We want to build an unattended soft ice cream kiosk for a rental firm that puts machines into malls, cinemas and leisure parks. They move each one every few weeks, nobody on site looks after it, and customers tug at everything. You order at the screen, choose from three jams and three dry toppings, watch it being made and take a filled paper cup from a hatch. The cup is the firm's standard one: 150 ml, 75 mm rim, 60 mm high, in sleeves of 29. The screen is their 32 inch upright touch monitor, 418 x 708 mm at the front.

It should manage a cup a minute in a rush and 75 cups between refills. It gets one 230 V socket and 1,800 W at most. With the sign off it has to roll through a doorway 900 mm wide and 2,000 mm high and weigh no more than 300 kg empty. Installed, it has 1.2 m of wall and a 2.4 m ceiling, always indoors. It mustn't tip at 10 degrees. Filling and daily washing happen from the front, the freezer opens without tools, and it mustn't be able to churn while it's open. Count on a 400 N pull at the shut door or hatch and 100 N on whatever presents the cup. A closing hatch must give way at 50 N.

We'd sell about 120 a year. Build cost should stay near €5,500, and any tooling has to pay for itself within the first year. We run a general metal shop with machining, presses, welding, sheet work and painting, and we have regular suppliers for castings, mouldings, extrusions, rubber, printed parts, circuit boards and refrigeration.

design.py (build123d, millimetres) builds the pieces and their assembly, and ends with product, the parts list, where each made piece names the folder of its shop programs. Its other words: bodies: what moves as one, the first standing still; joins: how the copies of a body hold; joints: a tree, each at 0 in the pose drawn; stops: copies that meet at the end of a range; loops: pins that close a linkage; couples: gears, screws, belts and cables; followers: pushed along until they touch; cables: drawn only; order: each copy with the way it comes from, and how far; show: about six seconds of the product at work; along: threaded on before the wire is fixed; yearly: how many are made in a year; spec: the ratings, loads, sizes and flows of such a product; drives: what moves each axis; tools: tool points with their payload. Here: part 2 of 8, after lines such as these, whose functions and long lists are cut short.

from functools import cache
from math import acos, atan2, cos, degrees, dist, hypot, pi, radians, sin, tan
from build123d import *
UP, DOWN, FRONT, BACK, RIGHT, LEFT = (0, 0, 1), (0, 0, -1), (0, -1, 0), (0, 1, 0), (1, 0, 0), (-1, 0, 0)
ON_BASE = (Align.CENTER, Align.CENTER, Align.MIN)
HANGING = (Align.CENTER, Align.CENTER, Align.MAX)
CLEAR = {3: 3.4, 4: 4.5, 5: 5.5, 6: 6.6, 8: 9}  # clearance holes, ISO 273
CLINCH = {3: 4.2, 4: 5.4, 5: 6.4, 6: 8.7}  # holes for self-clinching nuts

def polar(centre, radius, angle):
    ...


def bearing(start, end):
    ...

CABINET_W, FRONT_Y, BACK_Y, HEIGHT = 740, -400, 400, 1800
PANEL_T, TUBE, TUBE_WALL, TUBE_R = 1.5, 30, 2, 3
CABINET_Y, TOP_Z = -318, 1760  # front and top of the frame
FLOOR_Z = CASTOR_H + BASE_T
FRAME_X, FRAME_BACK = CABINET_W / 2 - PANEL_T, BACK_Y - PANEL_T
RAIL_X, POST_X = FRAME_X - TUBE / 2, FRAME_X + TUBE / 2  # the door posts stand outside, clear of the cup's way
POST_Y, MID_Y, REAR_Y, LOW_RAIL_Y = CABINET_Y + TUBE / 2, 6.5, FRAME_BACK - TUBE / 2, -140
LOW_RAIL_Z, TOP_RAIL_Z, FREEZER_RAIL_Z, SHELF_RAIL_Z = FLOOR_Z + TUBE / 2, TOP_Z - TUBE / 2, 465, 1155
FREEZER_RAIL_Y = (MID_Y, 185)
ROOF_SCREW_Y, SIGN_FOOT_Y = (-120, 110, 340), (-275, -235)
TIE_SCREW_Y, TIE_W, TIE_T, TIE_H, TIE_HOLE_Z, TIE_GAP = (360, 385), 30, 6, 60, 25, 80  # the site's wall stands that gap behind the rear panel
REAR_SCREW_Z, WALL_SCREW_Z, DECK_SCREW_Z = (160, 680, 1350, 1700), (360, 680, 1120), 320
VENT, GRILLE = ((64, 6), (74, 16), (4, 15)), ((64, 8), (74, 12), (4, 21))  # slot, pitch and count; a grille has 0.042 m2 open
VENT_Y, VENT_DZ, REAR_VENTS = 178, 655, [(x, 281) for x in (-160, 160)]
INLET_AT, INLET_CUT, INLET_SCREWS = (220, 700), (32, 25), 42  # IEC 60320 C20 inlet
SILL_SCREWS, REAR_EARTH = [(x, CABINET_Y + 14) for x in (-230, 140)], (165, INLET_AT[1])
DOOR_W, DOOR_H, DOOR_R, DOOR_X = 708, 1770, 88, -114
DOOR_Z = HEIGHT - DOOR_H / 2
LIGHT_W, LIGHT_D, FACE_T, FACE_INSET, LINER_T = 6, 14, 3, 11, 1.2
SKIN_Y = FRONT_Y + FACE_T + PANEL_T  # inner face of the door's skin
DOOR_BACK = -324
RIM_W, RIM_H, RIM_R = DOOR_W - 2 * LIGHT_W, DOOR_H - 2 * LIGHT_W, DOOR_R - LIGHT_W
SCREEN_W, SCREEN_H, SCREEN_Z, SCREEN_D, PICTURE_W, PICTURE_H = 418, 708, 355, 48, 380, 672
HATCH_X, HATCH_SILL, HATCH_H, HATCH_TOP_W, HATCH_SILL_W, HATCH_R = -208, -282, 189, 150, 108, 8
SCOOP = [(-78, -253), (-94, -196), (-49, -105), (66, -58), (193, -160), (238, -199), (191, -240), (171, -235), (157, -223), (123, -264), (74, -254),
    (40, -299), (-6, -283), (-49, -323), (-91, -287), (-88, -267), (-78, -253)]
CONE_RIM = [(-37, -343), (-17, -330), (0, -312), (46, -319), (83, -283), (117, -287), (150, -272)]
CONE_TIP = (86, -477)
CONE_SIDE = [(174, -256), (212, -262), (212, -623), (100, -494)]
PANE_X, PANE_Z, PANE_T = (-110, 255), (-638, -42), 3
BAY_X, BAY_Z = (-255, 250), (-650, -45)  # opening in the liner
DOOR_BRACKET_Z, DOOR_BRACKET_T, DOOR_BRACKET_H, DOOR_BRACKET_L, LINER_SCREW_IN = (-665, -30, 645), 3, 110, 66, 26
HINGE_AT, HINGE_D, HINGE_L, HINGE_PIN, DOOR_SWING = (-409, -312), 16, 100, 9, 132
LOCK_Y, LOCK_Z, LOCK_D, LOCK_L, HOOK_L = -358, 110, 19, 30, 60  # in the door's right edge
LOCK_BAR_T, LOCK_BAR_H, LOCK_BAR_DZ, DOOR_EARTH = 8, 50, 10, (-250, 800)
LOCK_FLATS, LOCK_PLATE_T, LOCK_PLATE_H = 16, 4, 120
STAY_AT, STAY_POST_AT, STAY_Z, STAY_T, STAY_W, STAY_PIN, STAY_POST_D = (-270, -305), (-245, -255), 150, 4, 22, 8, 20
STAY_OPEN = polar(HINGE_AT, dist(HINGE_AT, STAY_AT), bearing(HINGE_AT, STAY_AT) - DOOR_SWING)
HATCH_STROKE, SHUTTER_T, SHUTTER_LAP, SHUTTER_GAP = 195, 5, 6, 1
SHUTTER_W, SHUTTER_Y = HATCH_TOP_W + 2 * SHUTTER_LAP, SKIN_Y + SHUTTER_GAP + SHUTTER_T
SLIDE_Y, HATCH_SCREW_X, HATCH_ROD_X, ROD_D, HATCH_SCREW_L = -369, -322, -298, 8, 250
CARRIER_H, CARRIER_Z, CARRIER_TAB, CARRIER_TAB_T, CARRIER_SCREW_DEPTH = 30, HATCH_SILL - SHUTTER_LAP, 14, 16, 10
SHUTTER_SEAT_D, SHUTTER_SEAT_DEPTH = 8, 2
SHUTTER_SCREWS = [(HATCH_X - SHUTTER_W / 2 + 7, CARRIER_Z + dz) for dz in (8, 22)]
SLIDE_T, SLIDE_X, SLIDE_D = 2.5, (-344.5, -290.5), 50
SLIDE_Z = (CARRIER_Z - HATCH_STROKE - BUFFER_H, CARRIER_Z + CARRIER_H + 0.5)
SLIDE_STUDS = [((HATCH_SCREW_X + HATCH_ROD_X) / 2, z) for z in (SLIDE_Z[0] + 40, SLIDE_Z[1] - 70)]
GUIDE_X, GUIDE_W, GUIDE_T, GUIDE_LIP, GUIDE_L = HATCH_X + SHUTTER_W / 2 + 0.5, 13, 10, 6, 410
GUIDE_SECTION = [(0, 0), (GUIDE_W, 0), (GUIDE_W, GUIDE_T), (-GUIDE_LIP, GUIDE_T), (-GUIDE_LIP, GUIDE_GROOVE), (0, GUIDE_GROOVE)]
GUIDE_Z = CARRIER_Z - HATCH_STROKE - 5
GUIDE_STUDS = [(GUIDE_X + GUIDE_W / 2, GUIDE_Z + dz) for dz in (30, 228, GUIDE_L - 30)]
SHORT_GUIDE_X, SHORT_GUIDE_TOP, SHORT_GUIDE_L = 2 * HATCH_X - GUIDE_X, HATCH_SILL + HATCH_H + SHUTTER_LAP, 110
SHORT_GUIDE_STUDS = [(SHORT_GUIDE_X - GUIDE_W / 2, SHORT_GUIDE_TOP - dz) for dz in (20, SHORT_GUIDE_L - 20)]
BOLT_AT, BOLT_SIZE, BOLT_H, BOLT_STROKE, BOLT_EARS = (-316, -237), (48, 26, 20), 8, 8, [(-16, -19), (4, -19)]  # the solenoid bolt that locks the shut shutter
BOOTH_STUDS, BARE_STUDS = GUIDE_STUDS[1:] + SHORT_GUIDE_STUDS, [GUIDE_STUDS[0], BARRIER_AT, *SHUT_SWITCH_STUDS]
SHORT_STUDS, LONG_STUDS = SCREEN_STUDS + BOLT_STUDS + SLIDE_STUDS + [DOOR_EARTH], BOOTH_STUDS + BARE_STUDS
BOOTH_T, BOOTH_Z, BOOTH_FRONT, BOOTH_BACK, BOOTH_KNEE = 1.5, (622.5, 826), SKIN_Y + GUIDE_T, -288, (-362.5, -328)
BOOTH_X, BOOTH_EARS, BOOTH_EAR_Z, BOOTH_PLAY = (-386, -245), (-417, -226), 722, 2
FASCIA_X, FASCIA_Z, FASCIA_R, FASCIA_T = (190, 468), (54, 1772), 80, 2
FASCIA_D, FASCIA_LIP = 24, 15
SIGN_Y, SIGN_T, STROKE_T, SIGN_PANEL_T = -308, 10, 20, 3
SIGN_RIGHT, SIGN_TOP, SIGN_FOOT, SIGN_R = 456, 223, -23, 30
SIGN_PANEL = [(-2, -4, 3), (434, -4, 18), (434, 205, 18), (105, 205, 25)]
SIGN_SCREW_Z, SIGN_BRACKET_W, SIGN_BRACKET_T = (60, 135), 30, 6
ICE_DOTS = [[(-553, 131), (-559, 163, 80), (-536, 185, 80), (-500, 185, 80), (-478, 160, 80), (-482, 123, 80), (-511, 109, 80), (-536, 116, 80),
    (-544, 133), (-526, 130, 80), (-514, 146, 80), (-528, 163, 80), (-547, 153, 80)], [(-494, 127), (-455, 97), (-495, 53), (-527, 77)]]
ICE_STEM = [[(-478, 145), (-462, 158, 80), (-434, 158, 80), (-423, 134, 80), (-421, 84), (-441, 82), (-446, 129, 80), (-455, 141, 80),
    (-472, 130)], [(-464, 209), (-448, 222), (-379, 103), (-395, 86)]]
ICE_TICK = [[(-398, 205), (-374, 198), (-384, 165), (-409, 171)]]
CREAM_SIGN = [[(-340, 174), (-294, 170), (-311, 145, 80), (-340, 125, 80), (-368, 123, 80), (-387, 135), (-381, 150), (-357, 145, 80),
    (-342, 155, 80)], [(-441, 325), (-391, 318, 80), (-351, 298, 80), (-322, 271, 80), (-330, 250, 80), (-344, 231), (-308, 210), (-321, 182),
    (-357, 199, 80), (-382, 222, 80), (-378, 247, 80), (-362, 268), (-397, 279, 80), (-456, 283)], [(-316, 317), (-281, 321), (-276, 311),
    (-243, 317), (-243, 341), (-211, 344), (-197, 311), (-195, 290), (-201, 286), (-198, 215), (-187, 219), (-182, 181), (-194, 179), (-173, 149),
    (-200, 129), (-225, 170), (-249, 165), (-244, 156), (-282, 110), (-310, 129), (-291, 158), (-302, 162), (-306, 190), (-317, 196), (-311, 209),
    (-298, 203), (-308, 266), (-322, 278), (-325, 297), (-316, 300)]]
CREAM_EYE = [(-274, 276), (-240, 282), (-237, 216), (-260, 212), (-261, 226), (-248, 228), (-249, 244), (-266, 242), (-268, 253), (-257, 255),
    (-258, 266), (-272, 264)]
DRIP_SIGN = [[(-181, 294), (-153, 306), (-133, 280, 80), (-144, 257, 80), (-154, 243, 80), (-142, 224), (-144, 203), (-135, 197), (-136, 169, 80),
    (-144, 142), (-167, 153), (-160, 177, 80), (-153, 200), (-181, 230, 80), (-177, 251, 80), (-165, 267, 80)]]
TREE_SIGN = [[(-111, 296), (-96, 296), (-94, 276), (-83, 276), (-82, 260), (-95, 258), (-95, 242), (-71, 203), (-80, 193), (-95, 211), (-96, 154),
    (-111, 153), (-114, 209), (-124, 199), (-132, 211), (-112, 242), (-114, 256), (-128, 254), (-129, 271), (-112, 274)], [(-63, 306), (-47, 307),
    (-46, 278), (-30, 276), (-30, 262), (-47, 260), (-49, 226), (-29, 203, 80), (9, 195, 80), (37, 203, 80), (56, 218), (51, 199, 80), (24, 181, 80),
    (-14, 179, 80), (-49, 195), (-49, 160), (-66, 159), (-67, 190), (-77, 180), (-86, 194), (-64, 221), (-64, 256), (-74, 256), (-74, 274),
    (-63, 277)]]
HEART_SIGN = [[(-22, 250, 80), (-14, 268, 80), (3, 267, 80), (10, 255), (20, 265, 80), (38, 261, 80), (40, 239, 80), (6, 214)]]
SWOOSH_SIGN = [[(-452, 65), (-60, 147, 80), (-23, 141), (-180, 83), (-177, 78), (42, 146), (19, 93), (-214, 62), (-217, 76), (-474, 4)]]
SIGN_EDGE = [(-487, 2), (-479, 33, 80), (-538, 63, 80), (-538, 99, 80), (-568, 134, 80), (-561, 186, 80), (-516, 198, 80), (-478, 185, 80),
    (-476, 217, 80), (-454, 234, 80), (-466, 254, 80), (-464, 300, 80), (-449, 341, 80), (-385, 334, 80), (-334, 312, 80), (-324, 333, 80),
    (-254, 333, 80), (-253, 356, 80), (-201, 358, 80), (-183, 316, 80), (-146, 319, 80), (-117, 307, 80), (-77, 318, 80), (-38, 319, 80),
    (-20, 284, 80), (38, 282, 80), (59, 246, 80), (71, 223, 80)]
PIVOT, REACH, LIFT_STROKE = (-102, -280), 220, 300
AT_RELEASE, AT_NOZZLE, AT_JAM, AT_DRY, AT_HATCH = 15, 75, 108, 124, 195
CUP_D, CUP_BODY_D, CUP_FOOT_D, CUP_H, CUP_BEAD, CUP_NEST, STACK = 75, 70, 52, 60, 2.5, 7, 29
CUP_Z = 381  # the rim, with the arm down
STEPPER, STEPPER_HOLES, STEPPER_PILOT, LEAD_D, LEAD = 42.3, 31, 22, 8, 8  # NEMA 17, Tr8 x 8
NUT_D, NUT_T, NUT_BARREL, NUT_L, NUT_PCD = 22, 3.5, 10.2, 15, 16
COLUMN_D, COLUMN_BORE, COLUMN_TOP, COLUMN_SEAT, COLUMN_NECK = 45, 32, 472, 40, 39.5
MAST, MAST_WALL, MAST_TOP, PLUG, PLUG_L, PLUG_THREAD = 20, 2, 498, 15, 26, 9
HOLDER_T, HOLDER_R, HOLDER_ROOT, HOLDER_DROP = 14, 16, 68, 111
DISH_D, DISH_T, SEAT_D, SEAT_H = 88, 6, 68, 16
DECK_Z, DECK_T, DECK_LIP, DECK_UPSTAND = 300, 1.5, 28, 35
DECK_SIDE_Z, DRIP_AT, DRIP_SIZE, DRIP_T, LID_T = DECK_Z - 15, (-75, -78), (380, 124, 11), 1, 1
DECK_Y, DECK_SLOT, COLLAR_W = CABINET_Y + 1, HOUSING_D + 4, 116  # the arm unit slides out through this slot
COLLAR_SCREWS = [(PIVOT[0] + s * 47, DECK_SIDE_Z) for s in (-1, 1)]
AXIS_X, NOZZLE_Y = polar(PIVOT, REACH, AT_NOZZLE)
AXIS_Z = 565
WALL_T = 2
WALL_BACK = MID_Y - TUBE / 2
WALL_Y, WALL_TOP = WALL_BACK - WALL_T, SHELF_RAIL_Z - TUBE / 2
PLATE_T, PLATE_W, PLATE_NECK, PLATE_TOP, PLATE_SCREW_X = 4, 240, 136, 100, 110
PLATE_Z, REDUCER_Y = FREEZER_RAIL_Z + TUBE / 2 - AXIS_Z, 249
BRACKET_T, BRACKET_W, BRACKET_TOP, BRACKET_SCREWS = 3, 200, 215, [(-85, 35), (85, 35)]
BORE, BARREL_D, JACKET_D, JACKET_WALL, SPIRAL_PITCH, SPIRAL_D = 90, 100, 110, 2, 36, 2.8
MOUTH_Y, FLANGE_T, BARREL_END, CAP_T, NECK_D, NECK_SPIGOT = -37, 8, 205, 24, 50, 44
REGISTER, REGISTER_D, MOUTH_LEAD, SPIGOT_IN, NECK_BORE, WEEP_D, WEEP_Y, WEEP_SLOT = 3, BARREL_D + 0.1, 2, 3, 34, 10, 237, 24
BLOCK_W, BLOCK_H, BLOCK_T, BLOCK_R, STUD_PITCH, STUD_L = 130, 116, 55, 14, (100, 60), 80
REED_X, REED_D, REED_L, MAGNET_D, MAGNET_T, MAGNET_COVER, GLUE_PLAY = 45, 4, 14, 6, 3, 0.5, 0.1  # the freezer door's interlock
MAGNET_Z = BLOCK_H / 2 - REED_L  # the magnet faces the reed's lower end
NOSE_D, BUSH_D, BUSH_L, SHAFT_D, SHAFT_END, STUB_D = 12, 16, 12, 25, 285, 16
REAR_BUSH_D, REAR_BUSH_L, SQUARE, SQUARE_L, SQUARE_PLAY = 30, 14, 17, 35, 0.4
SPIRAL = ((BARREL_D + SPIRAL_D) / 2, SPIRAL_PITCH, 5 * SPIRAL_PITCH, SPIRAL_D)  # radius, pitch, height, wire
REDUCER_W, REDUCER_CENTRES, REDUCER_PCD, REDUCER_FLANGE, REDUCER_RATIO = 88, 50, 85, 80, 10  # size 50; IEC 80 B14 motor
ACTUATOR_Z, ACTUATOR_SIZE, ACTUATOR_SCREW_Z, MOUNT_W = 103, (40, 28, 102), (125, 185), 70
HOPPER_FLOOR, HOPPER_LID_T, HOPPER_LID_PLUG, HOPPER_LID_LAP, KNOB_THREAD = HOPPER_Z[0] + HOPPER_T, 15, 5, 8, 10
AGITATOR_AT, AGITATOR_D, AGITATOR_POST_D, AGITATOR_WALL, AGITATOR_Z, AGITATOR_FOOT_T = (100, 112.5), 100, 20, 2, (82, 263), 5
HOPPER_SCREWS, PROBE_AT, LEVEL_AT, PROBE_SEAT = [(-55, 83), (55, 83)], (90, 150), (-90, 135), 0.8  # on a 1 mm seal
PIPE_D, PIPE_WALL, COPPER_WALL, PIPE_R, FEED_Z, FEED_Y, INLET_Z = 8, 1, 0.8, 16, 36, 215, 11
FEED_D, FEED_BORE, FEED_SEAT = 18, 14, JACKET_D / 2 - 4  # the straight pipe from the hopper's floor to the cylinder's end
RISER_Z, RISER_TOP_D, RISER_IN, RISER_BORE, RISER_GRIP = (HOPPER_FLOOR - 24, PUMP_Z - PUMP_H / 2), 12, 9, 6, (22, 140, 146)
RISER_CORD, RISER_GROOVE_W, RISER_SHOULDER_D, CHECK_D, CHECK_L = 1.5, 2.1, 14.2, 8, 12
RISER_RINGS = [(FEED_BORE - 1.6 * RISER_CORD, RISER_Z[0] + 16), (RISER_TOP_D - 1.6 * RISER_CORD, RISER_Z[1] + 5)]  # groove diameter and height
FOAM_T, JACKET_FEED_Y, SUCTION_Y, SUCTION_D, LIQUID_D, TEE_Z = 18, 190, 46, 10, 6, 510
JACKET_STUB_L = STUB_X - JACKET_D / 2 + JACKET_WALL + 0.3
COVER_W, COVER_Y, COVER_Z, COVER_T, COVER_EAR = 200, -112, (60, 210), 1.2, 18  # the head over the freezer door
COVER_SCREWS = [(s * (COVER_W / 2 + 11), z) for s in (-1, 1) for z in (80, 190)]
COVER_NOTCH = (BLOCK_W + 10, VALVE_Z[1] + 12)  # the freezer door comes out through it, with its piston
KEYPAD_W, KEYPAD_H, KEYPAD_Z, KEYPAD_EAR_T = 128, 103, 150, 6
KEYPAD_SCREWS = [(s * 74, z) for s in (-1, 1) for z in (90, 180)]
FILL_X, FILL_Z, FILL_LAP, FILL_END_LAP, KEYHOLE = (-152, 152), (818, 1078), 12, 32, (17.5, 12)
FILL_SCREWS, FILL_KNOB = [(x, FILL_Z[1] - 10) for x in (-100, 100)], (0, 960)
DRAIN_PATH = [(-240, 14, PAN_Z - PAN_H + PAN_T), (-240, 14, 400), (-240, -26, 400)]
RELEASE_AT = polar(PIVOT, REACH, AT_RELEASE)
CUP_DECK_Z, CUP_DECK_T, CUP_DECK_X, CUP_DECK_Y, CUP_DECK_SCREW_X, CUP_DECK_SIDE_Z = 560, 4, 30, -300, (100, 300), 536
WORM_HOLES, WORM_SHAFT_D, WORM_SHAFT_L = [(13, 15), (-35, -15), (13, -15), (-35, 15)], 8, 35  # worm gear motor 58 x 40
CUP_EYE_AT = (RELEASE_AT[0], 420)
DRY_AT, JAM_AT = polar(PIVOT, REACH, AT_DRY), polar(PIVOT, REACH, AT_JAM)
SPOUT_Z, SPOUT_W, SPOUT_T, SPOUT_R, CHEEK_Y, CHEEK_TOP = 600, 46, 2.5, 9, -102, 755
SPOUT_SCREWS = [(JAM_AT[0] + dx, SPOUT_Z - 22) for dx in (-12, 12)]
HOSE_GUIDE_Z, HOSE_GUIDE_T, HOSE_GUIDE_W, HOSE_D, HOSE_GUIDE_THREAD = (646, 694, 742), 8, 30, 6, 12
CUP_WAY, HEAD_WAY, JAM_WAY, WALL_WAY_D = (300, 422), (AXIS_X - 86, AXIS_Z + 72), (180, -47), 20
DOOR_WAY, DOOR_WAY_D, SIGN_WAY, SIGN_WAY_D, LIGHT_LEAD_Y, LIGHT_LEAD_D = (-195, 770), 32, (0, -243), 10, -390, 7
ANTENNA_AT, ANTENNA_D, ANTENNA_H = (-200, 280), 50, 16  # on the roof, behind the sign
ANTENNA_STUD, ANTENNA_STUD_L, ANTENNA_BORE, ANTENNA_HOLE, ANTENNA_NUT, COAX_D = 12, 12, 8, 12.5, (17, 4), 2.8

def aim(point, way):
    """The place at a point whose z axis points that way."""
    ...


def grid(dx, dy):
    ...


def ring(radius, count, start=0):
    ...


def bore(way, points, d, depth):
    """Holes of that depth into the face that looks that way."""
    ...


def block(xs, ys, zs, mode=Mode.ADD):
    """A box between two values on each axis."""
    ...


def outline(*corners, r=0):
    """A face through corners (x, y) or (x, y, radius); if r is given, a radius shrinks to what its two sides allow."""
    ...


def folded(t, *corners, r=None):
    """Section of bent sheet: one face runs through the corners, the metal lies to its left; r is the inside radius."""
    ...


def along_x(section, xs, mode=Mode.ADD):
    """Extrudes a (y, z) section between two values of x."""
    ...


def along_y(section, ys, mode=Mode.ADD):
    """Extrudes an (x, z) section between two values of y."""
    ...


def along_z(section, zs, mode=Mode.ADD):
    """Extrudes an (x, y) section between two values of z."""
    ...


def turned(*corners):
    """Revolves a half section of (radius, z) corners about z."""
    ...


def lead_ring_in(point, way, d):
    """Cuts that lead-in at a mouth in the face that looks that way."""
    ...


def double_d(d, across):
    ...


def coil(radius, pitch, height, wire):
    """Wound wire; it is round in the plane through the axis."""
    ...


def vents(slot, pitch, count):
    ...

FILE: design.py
def make_rear_panel():
    with BuildPart() as part:
        block((-CABINET_W / 2, CABINET_W / 2), (0, PANEL_T), (FLOOR_Z, TOP_Z))
        for at in REAR_VENTS:
            along_y(Pos(at) * vents(*GRILLE), (0, PANEL_T), Mode.SUBTRACT)
        with BuildSketch(Plane.XZ):
            with Locations(INLET_AT):
                RectangleRounded(*INLET_CUT, 2)
        extrude(amount=-PANEL_T, mode=Mode.SUBTRACT)
        bore(FRONT, [(INLET_AT[0] + s * INLET_SCREWS / 2, 0, INLET_AT[1]) for s in (-1, 1)], CLINCH[3], PANEL_T)
        bore(FRONT, [(REAR_EARTH[0], 0, REAR_EARTH[1])], CLEAR[4], PANEL_T)
        bore(FRONT, [(s * RAIL_X, 0, z) for s in (-1, 1) for z in REAR_SCREW_Z], CLEAR[5], PANEL_T)
    return part.part


def make_roof():
    with BuildPart() as part:
        block((-CABINET_W / 2, CABINET_W / 2), (CABINET_Y, BACK_Y), (0, PANEL_T))
        bore(DOWN, [(s * RAIL_X, y, 0) for s in (-1, 1) for y in ROOF_SCREW_Y + SIGN_FOOT_Y + TIE_SCREW_Y], CLEAR[5], PANEL_T)
        bore(DOWN, [(*SIGN_WAY, 0)], SIGN_WAY_D, PANEL_T)
        bore(DOWN, [(*ANTENNA_AT, 0)], ANTENNA_HOLE, PANEL_T)
    return part.part


HOOK_X, LOCK_BAR_Z = DOOR_X + RIM_W / 2 - LOCK_L - 2, DOOR_Z + LOCK_Z + LOCK_BAR_DZ


def make_lock_bar():
    """From the door post, behind the fascia. The hook catches it from below, so that the locked door can't be lifted off."""
    with BuildPart() as part:
        block((HOOK_X - 6, FRAME_X), (0, LOCK_BAR_T), (0, LOCK_BAR_H))
    return part.part


def make_fascia():
    (left, right), (low, high) = FASCIA_X, FASCIA_Z
    with BuildPart() as part:
        along_z(folded(FASCIA_T, (left, FASCIA_LIP), (left, -FASCIA_T), (right, -FASCIA_T)), (FLOOR_Z + 6, TOP_RAIL_Z - TUBE))
        flat = left + 2 * FASCIA_T
        along_y(outline((flat, low), (right, low, FASCIA_R), (right, high, FASCIA_R), (flat, high)), (-FASCIA_T, 0))
        block((left, flat), (-FASCIA_T, FASCIA_LIP), (DECK_Z - DECK_LIP - 2, DECK_Z + 2), Mode.SUBTRACT)  # the lip clears the chamber's floor
        block((HOOK_X - 2, HOOK_X + 4), (-FASCIA_T, 0), (DOOR_Z + LOCK_Z - 52, LOCK_BAR_Z), Mode.SUBTRACT)  # the lock's slot
    return part.part


def make_fascia_rim():
    left, right, (low, high) = FASCIA_X[0] + 2 * FASCIA_T, FASCIA_X[1], FASCIA_Z
    with BuildPart() as part:
        along_y(folded(PANEL_T, (left, low), (right, low), (right, high), (left, high), r=FASCIA_R - PANEL_T), (0, FASCIA_D))
        block((RAIL_X - SIGN_BRACKET_W / 2 - 1, RAIL_X + SIGN_BRACKET_W / 2 + 1), (SIGN_Y - CABINET_Y - 1, FASCIA_D), (high - PANEL_T, high), Mode.SUBTRACT)
    return part.part


# ---------------------------------------------------------------- Door
def door_openings():
    """Screen, hatch and the three lights of the cone window."""
    top = HATCH_SILL + HATCH_H
    with BuildSketch() as sketch:
        with BuildLine():
            for k in range(0, len(SCOOP) - 1, 2):
                ThreePointArc(*SCOOP[k:k + 3])
        make_face()
        with BuildLine():
            for k in range(0, len(CONE_RIM) - 1, 2):
                ThreePointArc(*CONE_RIM[k:k + 3])
            Polyline(CONE_RIM[-1], CONE_TIP, CONE_RIM[0])
        make_face()
        add(outline(*CONE_SIDE, r=1))
        add(outline((HATCH_X - HATCH_SILL_W / 2, HATCH_SILL), (HATCH_X + HATCH_SILL_W / 2, HATCH_SILL), (HATCH_X + HATCH_TOP_W / 2, top), (HATCH_X - HATCH_TOP_W / 2, top), r=HATCH_R))
        with Locations((0, SCREEN_Z)):
            RectangleRounded(SCREEN_W + 1, SCREEN_H + 1, 1)
    return sketch.sketch


def make_door_skin():
    with BuildPart() as part:
        with BuildSketch():
            RectangleRounded(RIM_W, RIM_H, RIM_R)
            add(door_openings(), mode=Mode.SUBTRACT)
            with Locations(*SHORT_STUDS, *LONG_STUDS):
                Circle(2, mode=Mode.SUBTRACT)
        extrude(amount=PANEL_T)
    return part.part


def make_door_face():
    with BuildPart() as part:
        with BuildSketch():
            RectangleRounded(DOOR_W - 2 * FACE_INSET, DOOR_H - 2 * FACE_INSET, DOOR_R - FACE_INSET)
            add(door_openings(), mode=Mode.SUBTRACT)
        extrude(amount=FACE_T)
    return part.part


def rim_section():
    return folded(PANEL_T, (0, -RIM_H / 2), (RIM_W / 2, -RIM_H / 2), (RIM_W / 2, RIM_H / 2), (0, RIM_H / 2), r=RIM_R - PANEL_T)


def make_hinge_rim():
    with BuildPart() as part:
        along_y(Rot(Z=180) * rim_section(), (0, DOOR_BACK - SKIN_Y))
        bore(UP, [(DOOR_WAY[0], LIGHT_LEAD_Y - SKIN_Y, RIM_H / 2)], LIGHT_LEAD_D + 0.2, PANEL_T)  # the sleeve of the edge light's lead
    return part.part


def make_lock_rim():
    with BuildPart() as part:
        along_y(rim_section(), (0, DOOR_BACK - SKIN_Y))
        along_x(Pos(LOCK_Y - SKIN_Y, LOCK_Z) * double_d(LOCK_D + 0.8, LOCK_FLATS + 0.8), (RIM_W / 2 - PANEL_T, RIM_W / 2), Mode.SUBTRACT)
    return part.part


def make_lock_plate():
    """Welded to rim and skin, it carries the lock's pull; its flats keep the barrel from turning."""
    with BuildPart() as part:
        block((SKIN_Y - LOCK_Y, DOOR_BACK - LINER_T - 3 - LOCK_Y), (-LOCK_PLATE_H / 2, LOCK_PLATE_H / 2), (-LOCK_PLATE_T, 0))
        along_z(double_d(LOCK_D + 0.2, LOCK_FLATS + 0.2), (-LOCK_PLATE_T, 0), Mode.SUBTRACT)
    return part.part


def make_door_bracket():
    """Welded inside the rim; it carries the liner, and on the left a hinge."""
    with BuildPart() as part:
        along_z(folded(DOOR_BRACKET_T, (DOOR_BRACKET_L, 0), (0, 0), (0, -40)), (-DOOR_BRACKET_H / 2, DOOR_BRACKET_H / 2))
        bore(BACK, [(LINER_SCREW_IN, 0, 0)], CLINCH[5], DOOR_BRACKET_T)
    return part.part


RIM_INSIDE = RIM_W / 2 - PANEL_T
LINER_SCREWS = [(s * (RIM_INSIDE - LINER_SCREW_IN), z) for s in (-1, 1) for z in DOOR_BRACKET_Z]


def make_door_liner():
    gap = PANEL_T + 0.5
    with BuildPart() as part:
        with BuildSketch():
            RectangleRounded(RIM_W - 2 * gap, RIM_H - 2 * gap, RIM_R - gap)
            with Locations((sum(BAY_X) / 2, sum(BAY_Z) / 2)):
                RectangleRounded(BAY_X[1] - BAY_X[0], BAY_Z[1] - BAY_Z[0], 12, mode=Mode.SUBTRACT)
            with Locations(*[(HINGE_AT[0] - DOOR_X, z + HINGE_L / 4) for z in DOOR_BRACKET_Z[::2]]):
                RectangleRounded(26, HINGE_L / 2 + 14, 3, mode=Mode.SUBTRACT)
            with Locations((HOOK_X + 1 - DOOR_X, LOCK_Z - 16)):
                RectangleRounded(8, 78, 2, mode=Mode.SUBTRACT)
            with Locations((STAY_AT[0] - DOOR_X, STAY_Z - STAY_T / 2 - DOOR_Z)):
                RectangleRounded(STAY_W + 4, STAY_T + 4, 1, mode=Mode.SUBTRACT)
            with Locations(DOOR_WAY):
                Circle(DOOR_WAY_D / 2, mode=Mode.SUBTRACT)
            with Locations((0, SCREEN_Z + 200)):
                add(vents(*VENT), mode=Mode.SUBTRACT)
            with Locations(*LINER_SCREWS):
                Circle(CLEAR[5] / 2, mode=Mode.SUBTRACT)
        extrude(amount=LINER_T)
    return part.part


def make_stay_plate():
    """A gusset between the door's skin and rim; its tongue stands out through the liner."""
    (x, y), half, left, back = STAY_AT, STAY_W / 2, DOOR_X - RIM_INSIDE, DOOR_BACK - LINER_T - 3
    with BuildPart() as part:
        along_z(outline((left, SKIN_Y), (x + 3 * half, SKIN_Y), (x + half, back), (x + half, y + half, 8), (x - half, y + half, 8), (x - half, back, 2), (left, back)), (-STAY_T, 0))
        bore(UP, [(x, y, 0)], CLEAR[6], STAY_T)
    return part.part


def make_door_stay():
    """Its slot runs over the screw on the post, and ends where the door stands fully open."""
    near, far = dist(STAY_AT, STAY_POST_AT) - 4, dist(STAY_OPEN, STAY_POST_AT) - 0.15
    with BuildPart() as part:
        with BuildSketch():
            SlotCenterPoint((far / 2, 0), (far, 0), STAY_W)
            Circle(STAY_PIN / 2 + 0.15, mode=Mode.SUBTRACT)
            SlotCenterPoint(((near + far) / 2, 0), (far, 0), STAY_PIN + 0.3, mode=Mode.SUBTRACT)
        extrude(amount=STAY_T)
    return part.part


def make_stay_post():
    with BuildPart() as part:
        Cylinder(STAY_POST_D / 2, STAY_Z - FLOOR_Z, align=HANGING)
        bore(UP, [(0, 0, 0)], 6, 15)
    return part.part


def make_window():
    with BuildPart() as part:
        with BuildSketch():
            RectangleRounded(PANE_X[1] - PANE_X[0], PANE_Z[1] - PANE_Z[0], 10)
        extrude(amount=PANE_T)
    return part.part


def make_shutter():
    with BuildPart() as part:
        with BuildSketch():
            with Locations((HATCH_X, HATCH_SILL + HATCH_H / 2)):
                RectangleRounded(SHUTTER_W, HATCH_H + 2 * SHUTTER_LAP, 3)
            with Locations((HATCH_X - SHUTTER_W / 2, BOLT_AT[1])):  # the bolt's notch
                RectangleRounded(2 * BOLT_STROKE + 2, BOLT_H + 1.5, 1.5, mode=Mode.SUBTRACT)
        extrude(amount=SHUTTER_T)
        with Locations(*[(x, z, SHUTTER_T) for x, z in SHUTTER_SCREWS]):
            CounterBoreHole(CLEAR[4] / 2, SHUTTER_SEAT_D / 2, SHUTTER_SEAT_DEPTH)
    return part.part


def make_shutter_guide():
    """With the door's skin it makes the groove for the shutter's right edge."""
    with BuildPart() as part:
        along_z(outline(*GUIDE_SECTION), (0, GUIDE_L))
        bore(BACK, [(x - GUIDE_X, GUIDE_T, z - GUIDE_Z) for x, z in GUIDE_STUDS], CLEAR[4], GUIDE_T)
    return part.part


def make_short_guide():
    """It backs the left edge of the shut shutter; its slanted end leads the shutter in."""
    end = SHORT_GUIDE_L + GUIDE_T
    with BuildPart() as part:
        along_z(outline(*GUIDE_SECTION), (0, end))
        along_x(outline((0, SHORT_GUIDE_L), (GUIDE_T, end), (0, end)), (-GUIDE_LIP, GUIDE_W), Mode.SUBTRACT)
        bore(BACK, [(SHORT_GUIDE_X - x, GUIDE_T, SHORT_GUIDE_TOP - z) for x, z in SHORT_GUIDE_STUDS], CLEAR[4], GUIDE_T)
    return part.part


def make_hatch_frame():
    (low, high), y = SLIDE_Z, SLIDE_Y - SKIN_Y
    with BuildPart() as part:
        along_x(folded(SLIDE_T, (SLIDE_D, high + SLIDE_T), (0, high + SLIDE_T), (0, low - SLIDE_T), (SLIDE_D, low - SLIDE_T)), SLIDE_X)
        bore(UP, [(HATCH_SCREW_X, y, low)], STEPPER_PILOT + 0.3, SLIDE_T)
        bore(UP, [(HATCH_SCREW_X + dx, y + dy, low) for dx, dy in grid(STEPPER_HOLES, STEPPER_HOLES)], CLEAR[3], SLIDE_T)
        bore(UP, [(HATCH_ROD_X, y, low)], ROD_D + 0.2, SLIDE_T)
        bore(DOWN, [(HATCH_ROD_X, y, high)], CLEAR[4], SLIDE_T)
        bore(DOWN, [(HATCH_SCREW_X, y, high)], LEAD_D + 1, SLIDE_T)
        bore(FRONT, [(x, 0, z) for x, z in SLIDE_STUDS], CLEAR[4], SLIDE_T)
    return part.part


ROD_L = SLIDE_Z[1] - SLIDE_Z[0] + SLIDE_T


def make_hatch_rod():
    with BuildPart() as part:
        Cylinder(ROD_D / 2, ROD_L, align=ON_BASE)
        bore(UP, [(0, 0, ROD_L)], 4, 10)
    return part.part


def make_shutter_carrier():
    rod_x, face = HATCH_ROD_X - HATCH_SCREW_X, SHUTTER_Y - SLIDE_Y
    tab = HATCH_X - SHUTTER_W / 2 - HATCH_SCREW_X
    with BuildPart() as part:
        along_z(outline((-13, -13), (tab, -13), (tab, face), (tab + CARRIER_TAB, face), (tab + CARRIER_TAB, face + CARRIER_TAB_T),
                        (tab - 1, face + CARRIER_TAB_T), (tab - 1, 13), (-13, 13), r=3.2), (0, CARRIER_H))
        bore(UP, [(0, 0, CARRIER_H)], NUT_BARREL + 0.2, CARRIER_H)
        bore(UP, [(rod_x, 0, CARRIER_H)], ROD_D + 0.2, CARRIER_H)
        bore(DOWN, [(x, y, 0) for x, y in ring(NUT_PCD / 2, 2, 90)], 3, CARRIER_SCREW_DEPTH)
        bore(FRONT, [(x - HATCH_SCREW_X, face, z - CARRIER_Z) for x, z in SHUTTER_SCREWS], 4, CARRIER_TAB_T)
    return part.part


SERVE_AT = polar(PIVOT, REACH, AT_HATCH)


def dock():
    """The way up for the holder's dish and neck; at the top they shut it, and it holds the arm against a push or pull."""
    with BuildSketch() as sketch:
        with Locations(SERVE_AT):
            Circle(DISH_D / 2 + BOOTH_PLAY)
            Rectangle(REACH / 2, MAST + 2 * BOOTH_PLAY, rotation=AT_HATCH + 180, align=(Align.MIN, Align.CENTER))
    return sketch.sketch


def make_booth_wall():
    """With its top and floor it shuts the hatch off from the food chamber."""
    (left, right), (low, high) = BOOTH_X, BOOTH_Z
    with BuildPart() as part:
        along_z(folded(BOOTH_T, (BOOTH_EARS[0], BOOTH_FRONT), (left, BOOTH_FRONT), BOOTH_KNEE, (BOOTH_KNEE[0], BOOTH_BACK), (right, BOOTH_BACK), (right, BOOTH_FRONT),
                       (BOOTH_EARS[1], BOOTH_FRONT)), BOOTH_Z)
        with Locations(Location((left, BOOTH_FRONT, low), (0, 0, bearing((left, BOOTH_FRONT), BOOTH_KNEE)))):  # the shutter's carrier passes here
            Box(12, 2 * (left - BOOTH_EARS[0]) + 12, BOOTH_EAR_Z - low, align=ON_BASE, mode=Mode.SUBTRACT)
        block((BOOTH_EARS[0], left), (BOOTH_FRONT, BOOTH_FRONT + BOOTH_T), (low, BOOTH_EAR_Z), Mode.SUBTRACT)
        neck = PIVOT[1] + (right - PIVOT[0]) * tan(radians(AT_HATCH))
        block((right - 1, right + 3), (neck - MAST / 2 - 3, neck + MAST / 2 + 3), (low, CUP_Z - CUP_H - DISH_T + HOLDER_T + LIFT_STROKE + 3), Mode.SUBTRACT)
        bore(FRONT, [(DOOR_X + x, BOOTH_FRONT, DOOR_Z + z) for x, z in BOOTH_STUDS], CLEAR[4], BOOTH_T)
    return part.part


def booth_edge():
    """From the front left corner round the back."""
    (left, right), (x, y), lap = BOOTH_X, BOOTH_KNEE, BOOTH_T + 2
    return [(left - 2, BOOTH_FRONT + 7), (x - lap, y + 1), (x - lap, BOOTH_BACK + lap, 3), (right + lap, BOOTH_BACK + lap, 3)]


def make_booth_top():
    (left, right) = BOOTH_X
    with BuildPart() as part:
        along_z(outline((left - 2, BOOTH_FRONT), *booth_edge(), (right + BOOTH_T + 2, BOOTH_FRONT)), (0, BOOTH_T))
    return part.part


def make_booth_floor():
    (left, right), front = BOOTH_X, SHUTTER_Y + 1
    with BuildPart() as part:
        along_z(outline((left - 2, front), *booth_edge(), (right + BOOTH_T + 2, BOOTH_FRONT + 1), (right - 2.5, BOOTH_FRONT + 1), (right - 2.5, front)), (-BOOTH_T, 0))
        along_z(dock(), (-BOOTH_T, 0), Mode.SUBTRACT)
    return part.part


# ---------------------------------------------------------------- Roof sign
def make_sign_board():
    clear = SIGN_EDGE[0][1]  # the opened door passes under the left end
    with BuildPart() as part:
        along_z(outline(*SIGN_EDGE, (SIGN_RIGHT, SIGN_TOP, SIGN_R), (SIGN_RIGHT, SIGN_FOOT, SIGN_R), (-CABINET_W / 2, SIGN_FOOT), (-CABINET_W / 2, clear + 1), r=3), (0, SIGN_T))
        bore(DOWN, [(s * RAIL_X, z, 0) for s in (-1, 1) for z in SIGN_SCREW_Z], 4, SIGN_T)
    return part.part


def make_sign_panel():
    with BuildPart() as part:
        along_z(outline(*SIGN_PANEL), (0, SIGN_PANEL_T))
    return part.part


def raised(strokes, eye=None):
    """A raised figure of the sign, cut in one piece from strokes that touch."""
    with BuildPart() as part:
        with BuildSketch():
            for stroke in strokes:
                add(outline(*stroke, r=2))
            if eye:
                add(outline(*eye, r=2), mode=Mode.SUBTRACT)
        extrude(amount=STROKE_T)
    return part.part


def make_sign_curl():
    return raised(ICE_DOTS)


def make_sign_stem():
    return raised(ICE_STEM)


def make_sign_tick():
    return raised(ICE_TICK)


def make_sign_centre():
    return raised(CREAM_SIGN, CREAM_EYE)


def make_sign_drip():
    return raised(DRIP_SIGN)


def make_sign_trees():
    return raised(TREE_SIGN)


def make_sign_heart():
    return raised(HEART_SIGN)


def make_sign_swoosh():
    return raised(SWOOSH_SIGN)


ROOF_Z = TOP_Z + PANEL_T


def make_sign_bracket():
    with BuildPart() as part:
        along_x(folded(SIGN_BRACKET_T, (0, HEIGHT + SIGN_SCREW_Z[1] + 12 - ROOF_Z), (0, 0), (SIGN_FOOT_Y[1] + 15 - SIGN_Y, 0)), (-SIGN_BRACKET_W / 2, SIGN_BRACKET_W / 2))
        bore(FRONT, [(0, 0, HEIGHT + z - ROOF_Z) for z in SIGN_SCREW_Z], CLEAR[4], SIGN_BRACKET_T)
        bore(DOWN, [(0, y - SIGN_Y, 0) for y in SIGN_FOOT_Y], CLEAR[5], SIGN_BRACKET_T)
    return part.part


def make_wall_tie():
    """It ties the frame's top to the site's wall, and comes off for a move. The screw into the wall is left out."""
    wall = BACK_Y + TIE_GAP
    with BuildPart() as part:
        along_x(folded(TIE_T, (TIE_SCREW_Y[0] - 12, 0), (wall, 0), (wall, TIE_H)), (-TIE_W / 2, TIE_W / 2))
        bore(DOWN, [(0, y, 0) for y in TIE_SCREW_Y], CLEAR[5], TIE_T)
        bore(BACK, [(0, wall, TIE_HOLE_Z)], CLEAR[6], TIE_T)
    return part.part


# ---------------------------------------------------------------- Serving chamber
def make_chamber_wall():
    with BuildPart() as part:
        with BuildSketch():
            add(outline((-FRAME_X, DECK_Z + DECK_UPSTAND), (FRAME_X, DECK_Z + DECK_UPSTAND), (FRAME_X, WALL_TOP), (-FRAME_X, WALL_TOP)))
            with Locations((AXIS_X, AXIS_Z - BLOCK_H / 2 - 4)):  # the freezer's mouth and the valve drive stand through
                RectangleRounded(BLOCK_W + 10, BLOCK_H / 2 + COVER_Z[1], 8, align=(Align.CENTER, Align.MIN), mode=Mode.SUBTRACT)
            with Locations((sum(FILL_X) / 2, FILL_Z[0] + FILL_END_LAP)):  # the hopper is filled and washed here; its lids, pump and agitator come out
                RectangleRounded(FILL_X[1] - FILL_X[0] - 2 * FILL_LAP, FILL_Z[1] - FILL_Z[0] - 2 * FILL_END_LAP, 10, align=(Align.CENTER, Align.MIN), mode=Mode.SUBTRACT)
            with Locations(DRAIN_PATH[-1][::2]):
                Circle(PIPE_D / 2 + 1.5, mode=Mode.SUBTRACT)
            with Locations((RELEASE_AT[0] - 20, DECK_Z + DECK_UPSTAND + 9)):
                with GridLocations(9, 0, 14, 1):
                    Circle(2.5, mode=Mode.SUBTRACT)
            with Locations(*[(s * RAIL_X, z) for s in (-1, 1) for z in WALL_SCREW_Z], *[(x, FREEZER_RAIL_Z) for x in CUP_DECK_SCREW_X]):
                Circle(CLEAR[5] / 2, mode=Mode.SUBTRACT)
            with Locations(*FILL_SCREWS, *SPOUT_SCREWS, CUP_EYE_AT, *[(AXIS_X + x, AXIS_Z + z) for x, z in COVER_SCREWS]):
                Circle(CLINCH[4] / 2, mode=Mode.SUBTRACT)
            with Locations(CUP_WAY, HEAD_WAY):
                Circle(WALL_WAY_D / 2, mode=Mode.SUBTRACT)
        extrude(amount=WALL_T)
    return part.part


def make_fill_cover():
    """It hangs by keyholes on its thumb screws: slackened, they keep it until it is lifted and drawn straight out."""
    d, lift = KEYHOLE
    with BuildPart() as part:
        with BuildSketch():
            add(outline(*[(FILL_X[i], FILL_Z[j]) for i, j in ((0, 0), (1, 0), (1, 1), (0, 1))], r=6))
            with Locations(*[(x, z - lift) for x, z in FILL_SCREWS]):
                Circle(d / 2, mode=Mode.SUBTRACT)
            with Locations(*[(x, z - lift / 2) for x, z in FILL_SCREWS]):
                SlotCenterToCenter(lift, CLEAR[4], rotation=90, mode=Mode.SUBTRACT)
            with Locations(FILL_KNOB):
                Circle(CLINCH[6] / 2, mode=Mode.SUBTRACT)
        extrude(amount=DECK_T)
    return part.part

def make_chamber_floor():
    front, flat = DECK_Y, FRAME_X - 2 * DECK_T
    with BuildPart() as part:
        along_x(folded(DECK_T, (WALL_BACK - DECK_T, DECK_UPSTAND), (WALL_BACK - DECK_T, 0), (front, 0), (front, -DECK_LIP)), (-flat, flat))
        along_y(folded(DECK_T, (FRAME_X, -DECK_LIP), (FRAME_X, 0), (-FRAME_X, 0), (-FRAME_X, -DECK_LIP)), (front + 2 * DECK_T, WALL_BACK - 2 * DECK_T))
        bore(UP, [(*PIVOT, 0)], DECK_SLOT, DECK_T)
        block((PIVOT[0] - DECK_SLOT / 2, PIVOT[0] + DECK_SLOT / 2), (front, PIVOT[1]), (-DECK_LIP, 0), Mode.SUBTRACT)
        bore(FRONT, [(x, front, z - DECK_Z) for x, z in COLLAR_SCREWS], CLINCH[4], DECK_T)
        bore(BACK, [(s * RAIL_X, WALL_BACK, DECK_SCREW_Z - DECK_Z) for s in (-1, 1)], CLEAR[5], DECK_T)
        for side, way in ((1, RIGHT), (-1, LEFT)):
            bore(way, [(side * FRAME_X, POST_Y, DECK_SIDE_Z - DECK_Z)], CLEAR[5], DECK_T)
    return part.part


def make_floor_collar():
    """It covers the floor's slot, bedded on sealant."""
    with BuildPart() as part:
        along_x(folded(DECK_T, (DECK_Y, -DECK_LIP), (DECK_Y, 0), (PIVOT[1] + COLLAR_W / 2, 0)), (PIVOT[0] - COLLAR_W / 2, PIVOT[0] + COLLAR_W / 2))
        bore(DOWN, [(*PIVOT, 0)], COLUMN_D + 6, DECK_T)
        bore(BACK, [(x, DECK_Y, z - DECK_Z) for x, z in COLLAR_SCREWS], CLEAR[4], DECK_T)
    return part.part


def make_drip_tray():
    w, d, h = DRIP_SIZE
    with BuildPart() as part:
        along_x(folded(DRIP_T, (-d / 2, h), (-d / 2, 0), (d / 2, 0), (d / 2, h)), (DRIP_T - w / 2, w / 2 - DRIP_T))
    return part.part


def make_tray_end():
    _, d, h = DRIP_SIZE
    with BuildPart() as part:
        along_z(outline((-d / 2, h), (-d / 2, 0, 2 * DRIP_T), (d / 2, 0, 2 * DRIP_T), (d / 2, h)), (0, DRIP_T))
    return part.part


def make_drip_grille():
    w, d, h = DRIP_SIZE[0] - 6, DRIP_SIZE[1] - 6, DRIP_SIZE[2] - DRIP_T
    with BuildPart() as part:
        along_x(folded(DRIP_T, (d / 2, 0), (d / 2, h), (-d / 2, h), (-d / 2, 0)), (-w / 2, w / 2))
        with BuildSketch(Plane.XY.offset(h)):
            with GridLocations(14, 0, 26, 1):
                SlotOverall(d - 24, 6, rotation=90)
        extrude(amount=-DRIP_T, mode=Mode.SUBTRACT)
    return part.part


def make_head_cover():
    half, (low, high) = COVER_W / 2, COVER_Z
    back = WALL_Y - COVER_T
    with BuildPart() as part:
        along_z(folded(COVER_T, (-half - COVER_EAR, back), (-half, back), (-half, COVER_Y), (half, COVER_Y), (half, back), (half + COVER_EAR, back)), (low, high))
        with BuildSketch(Plane.XZ.offset(-COVER_Y)):
            with Locations((0, KEYPAD_Z)):
                RectangleRounded(KEYPAD_W + 0.6, KEYPAD_H + 0.6, 3)
        extrude(amount=-COVER_T, mode=Mode.SUBTRACT)
        block((-COVER_NOTCH[0] / 2, COVER_NOTCH[0] / 2), (COVER_Y, COVER_Y + COVER_T), (low, COVER_NOTCH[1]), Mode.SUBTRACT)
        bore(FRONT, [(x, back, z) for x, z in COVER_SCREWS], CLEAR[4], COVER_T)
        bore(FRONT, [(x, COVER_Y, z) for x, z in KEYPAD_SCREWS], CLEAR[3], COVER_T)
    return part.part


def make_head_top():
    with BuildPart() as part:
        along_z(outline((-COVER_W / 2, COVER_Y), (COVER_W / 2, COVER_Y), (COVER_W / 2, WALL_Y), (-COVER_W / 2, WALL_Y), r=2 * COVER_T), (0, COVER_T))
    return part.part


def make_spout_bracket():
    with BuildPart() as part:
        along_x(folded(SPOUT_T, (CHEEK_Y, CHEEK_TOP - SPOUT_Z), (CHEEK_Y, 0), (WALL_Y - SPOUT_T, 0), (WALL_Y - SPOUT_T, -34)), (-SPOUT_W / 2, SPOUT_W / 2))
        bore(DOWN, [(x, JAM_AT[1] + y, 0) for x, y in ring(SPOUT_R, 3, 90)], CLEAR[6], SPOUT_T)
        bore(BACK, [(x - JAM_AT[0], WALL_Y, z - SPOUT_Z) for x, z in SPOUT_SCREWS], CLEAR[4], SPOUT_T)
        bore(FRONT, [(0, CHEEK_Y, z - SPOUT_Z) for z in HOSE_GUIDE_Z], CLEAR[3], SPOUT_T)
    return part.part


def make_hose_guide():
    """Behind the spout bracket's cheek; it keeps the three jam hoses over their spouts."""
    half, front, back = HOSE_GUIDE_W / 2, CHEEK_Y + SPOUT_T - JAM_AT[1], SPOUT_R + HOSE_D + 2
    with BuildPart() as part:
        along_z(outline((-half, front), (half, front), (half, back, 8), (-half, back, 8)), (-HOSE_GUIDE_T / 2, HOSE_GUIDE_T / 2))
        bore(UP, [(x, y, HOSE_GUIDE_T / 2) for x, y in ring(SPOUT_R, 3, 90)], HOSE_D + 2, HOSE_GUIDE_T)
        bore(FRONT, [(0, front, 0)], 3, HOSE_GUIDE_THREAD)
    return part.part


# ---------------------------------------------------------------- Freezer
def make_freezer_plate():
    wide, leg = FREEZER_RAIL_Y[1] + TUBE / 2, REDUCER_Y - PLATE_T
    with BuildPart() as part:
        along_x(folded(PLATE_T, (WALL_BACK, PLATE_Z), (REDUCER_Y, PLATE_Z), (REDUCER_Y, PLATE_TOP)), (-PLATE_NECK / 2, PLATE_NECK / 2))
        along_z(outline((-PLATE_W / 2, WALL_BACK), (PLATE_W / 2, WALL_BACK), (PLATE_W / 2, wide), (-PLATE_W / 2, wide), r=5), (PLATE_Z, PLATE_Z + PLATE_T))
        bore(DOWN, [(s * PLATE_SCREW_X, y, PLATE_Z) for s in (-1, 1) for y in FREEZER_RAIL_Y], CLEAR[5], PLATE_T)
        bore(DOWN, [(x, y, PLATE_Z) for x, y in BRACKET_SCREWS], CLEAR[6], PLATE_T)
        block((-WEEP_SLOT / 2, WEEP_SLOT / 2), (WEEP_Y - 16, REDUCER_Y), (PLATE_Z, PLATE_Z + 28), Mode.SUBTRACT)  # what the seal lets by drips through into the pan
        bore(FRONT, [(0, leg, 0)], NECK_SPIGOT + 2, PLATE_T)
        bore(FRONT, [(x, leg, z) for x, z in ring(REDUCER_PCD / 2, 4, 45)], CLEAR[8], PLATE_T)
        bore(FRONT, [(x, leg, z) for x, z in HOPPER_SCREWS], CLEAR[5], PLATE_T)
    return part.part


def make_cylinder_bracket():
    foot = PLATE_Z + PLATE_T
    with BuildPart() as part:
        along_x(folded(BRACKET_T, (WALL_BACK, BRACKET_TOP), (WALL_BACK, foot), (BRACKET_SCREWS[0][1] + 15, foot)), (BLOCK_W / -2 - 8, BLOCK_W / 2 + 8))
        along_z(outline((-BRACKET_W / 2, 18), (BRACKET_W / 2, 18), (BRACKET_W / 2, BRACKET_SCREWS[0][1] + 15), (-BRACKET_W / 2, BRACKET_SCREWS[0][1] + 15), r=4), (foot, foot + BRACKET_T))
        bore(FRONT, [(0, WALL_BACK, 0)], BARREL_D + 0.4, BRACKET_T)
        bore(FRONT, [(x, WALL_BACK, z) for x, z in HOPPER_SCREWS], CLEAR[5], BRACKET_T)
        bore(DOWN, [(x, y, foot) for x, y in BRACKET_SCREWS], CLINCH[6], BRACKET_T)
    return part.part


def make_actuator_mount():
    face = NOZZLE_Y + ACTUATOR_SIZE[1] / 2
    with BuildPart() as part:
        along_z(folded(BRACKET_T, (-MOUNT_W / 2, WALL_BACK), (-MOUNT_W / 2, face), (MOUNT_W / 2, face), (MOUNT_W / 2, WALL_BACK)), (ACTUATOR_Z + 5, ACTUATOR_SCREW_Z[1] + 15))
        bore(FRONT, [(s * 13, face, z) for s, z in zip((-1, 1), ACTUATOR_SCREW_Z)], CLINCH[5], BRACKET_T)
    return part.part


def make_barrel():
    with BuildPart() as part:
        Cylinder(BARREL_D / 2, BARREL_END - MOUTH_Y - FLANGE_T + REGISTER, align=ON_BASE)
        Hole(BORE / 2)
    return part.part


JACKET_END = BARREL_END - REGISTER
JACKET_L = JACKET_END - WALL_BACK - BRACKET_T


def make_jacket():
    """The refrigerant boils in the gap between barrel and jacket."""
    with BuildPart() as part:
        Cylinder(JACKET_D / 2, JACKET_L, align=ON_BASE)
        Hole(JACKET_D / 2 - JACKET_WALL)
        bore(RIGHT, [(JACKET_D / 2, 0, JACKET_END - SUCTION_Y)], SUCTION_D + 2.1, 2 * JACKET_WALL)
        bore(RIGHT, [(JACKET_D / 2, 0, JACKET_END - JACKET_FEED_Y)], LIQUID_D + 2.1, 2 * JACKET_WALL)
    return part.part


def jacket_stub(line):
    """It leads out through the foam; that line is brazed into its end."""
    with BuildPart() as part:
        Cylinder(line / 2 + 1, JACKET_STUB_L, align=HANGING)
        Hole(line / 2 + 1 - COPPER_WALL)
    return part.part


def make_jacket_inlet():
    return jacket_stub(LIQUID_D)


def make_jacket_outlet():
    return jacket_stub(SUCTION_D)


def make_flow_spiral():
    """It leads the refrigerant round the barrel."""
    return coil(*SPIRAL)


def make_cylinder_flange():
    """Its back lies on z = 0, with the register for the barrel; the mouth leads the scrapers in."""
    with BuildPart() as part:
        with BuildSketch():
            RectangleRounded(BLOCK_W, BLOCK_H, BLOCK_R)
        extrude(amount=FLANGE_T)
        with Locations((0, 0, FLANGE_T)):
            CounterSinkHole(BORE / 2, BORE / 2 + MOUTH_LEAD, counter_sink_angle=90)
        bore(DOWN, [(0, 0, 0)], REGISTER_D, REGISTER)
        with GridLocations(*STUD_PITCH, 2, 2):
            Hole(4)
        seat = REED_D + GLUE_PLAY  # the interlock switch's hole, with its drill point
        bore(BACK, [(REED_X, BLOCK_H / 2, FLANGE_T / 2)], seat, REED_L)
        with Locations(aim((REED_X, MAGNET_Z, FLANGE_T / 2), FRONT)):
            Cone(seat / 2, seat / 12, seat / 4, align=ON_BASE, mode=Mode.SUBTRACT)
    return part.part


def make_cylinder_end():
    """Its register centres the barrel, its spigot goes into the reducer; +y is down."""
    neck, rim, seat, spigot = REDUCER_Y - PLATE_T - BARREL_END, JACKET_D / 2, REAR_BUSH_D / 2, NECK_SPIGOT / 2 - 0.02
    end, feed, hole = neck + PLATE_T + SPIGOT_IN, FEED_Y - BARREL_END, SHAFT_D / 2 + 1
    with BuildPart() as part:
        turned((seat + 0.5, 0), (REGISTER_D / 2, 0), (REGISTER_D / 2, -REGISTER), (rim, -REGISTER), (rim, CAP_T), (NECK_D / 2, CAP_T, 2), (NECK_D / 2, neck), (spigot, neck),
               (spigot, end - 0.5), (spigot - 0.5, end), (NECK_BORE / 2, end), (NECK_BORE / 2, REAR_BUSH_L + 3), (hole, REAR_BUSH_L + 3), (hole, REAR_BUSH_L), (seat, REAR_BUSH_L), (seat, 0.5))
        bore(FRONT, [(0, -rim, feed)], FEED_D + 0.1, rim - FEED_SEAT)
        bore(FRONT, [(0, -rim, feed)], FEED_BORE, rim - FEED_Z)
        bore(DOWN, [(0, -FEED_Z, 0)], FEED_BORE + 2, feed + FEED_BORE / 2 + 1)
        bore(BACK, [(0, NECK_D / 2, WEEP_Y - BARREL_END)], WEEP_D, NECK_D / 2)  # weep hole behind the seal
        bore(LEFT, [(-rim, 0, CAP_T / 2)], 4, 11)  # temperature probe
    return part.part


def make_rear_bush():
    r, hole = REAR_BUSH_D / 2 + 0.03, SHAFT_D / 2 + 0.05
    with BuildPart() as part:
        turned((hole + 1, 0), (r, 0), (r, REAR_BUSH_L), (hole, REAR_BUSH_L), (hole, 1))
    return part.part


def make_feed_pipe():
    """Flush with the hopper's floor: with the feed tube out, the hopper drains through it, and a brush goes straight down."""
    with BuildPart() as part:
        Cylinder(FEED_D / 2, HOPPER_FLOOR - FEED_SEAT, align=ON_BASE)
        Hole(FEED_BORE / 2)
        lead_ring_in((0, 0, HOPPER_FLOOR - FEED_SEAT), UP, FEED_BORE)
    return part.part


def make_feed_tube():
    """Its foot is wider than its head, so that pressure keeps it up in the pump. Pushed down by its collar it frees the pump, and then lifts out."""
    (low, shoulder), (grip, under, over), half = RISER_Z, RISER_GRIP, RISER_GROOVE_W / 2
    foot, stem, head, top = FEED_BORE / 2 - 0.1, RISER_SHOULDER_D / 2, RISER_TOP_D / 2 - 0.1, RISER_Z[1] + RISER_IN - 0.5
    lower, upper = ([(r, z - half), (d / 2, z - half), (d / 2, z + half), (r, z + half)] for r, (d, z) in zip((foot, head), RISER_RINGS))
    with BuildPart() as part:
        turned((CHECK_D / 2, low), (foot - 0.8, low), (foot, low + 0.8), *lower, (foot, under), (grip / 2, under), (grip / 2, over), (stem, over), (stem, shoulder), (head, shoulder),
               *upper, (head, top - 0.5), (head - 0.5, top), (RISER_BORE / 2, top), (RISER_BORE / 2, low + CHECK_L + 1), (CHECK_D / 2 - 0.1, low + CHECK_L + 1),
               (CHECK_D / 2 - 0.1, low + CHECK_L), (CHECK_D / 2, low + CHECK_L))
    return part.part


def make_agitator_post():
    """It rises above the mix, so that the agitator needs no seal. It ends halfway through its foot, which leaves room for the weld."""
    r, low, high = AGITATOR_POST_D / 2, AGITATOR_FOOT_T / 2, AGITATOR_Z[1] - AGITATOR_Z[0]
    with BuildPart() as part:
        turned((r - AGITATOR_WALL, low), (r, low), (r, high), (r - AGITATOR_WALL, high))
    return part.part


def make_agitator_foot():
    with BuildPart() as part:
        along_z(outline((-43, -23), (21, -23), (21, 23), (-43, 23), r=4), (0, AGITATOR_FOOT_T))
        bore(DOWN, [(0, 0, 0)], AGITATOR_POST_D + 0.2, AGITATOR_FOOT_T)
        bore(DOWN, [(x, y, 0) for x, y in WORM_HOLES[:2]], 4, AGITATOR_FOOT_T)
    return part.part
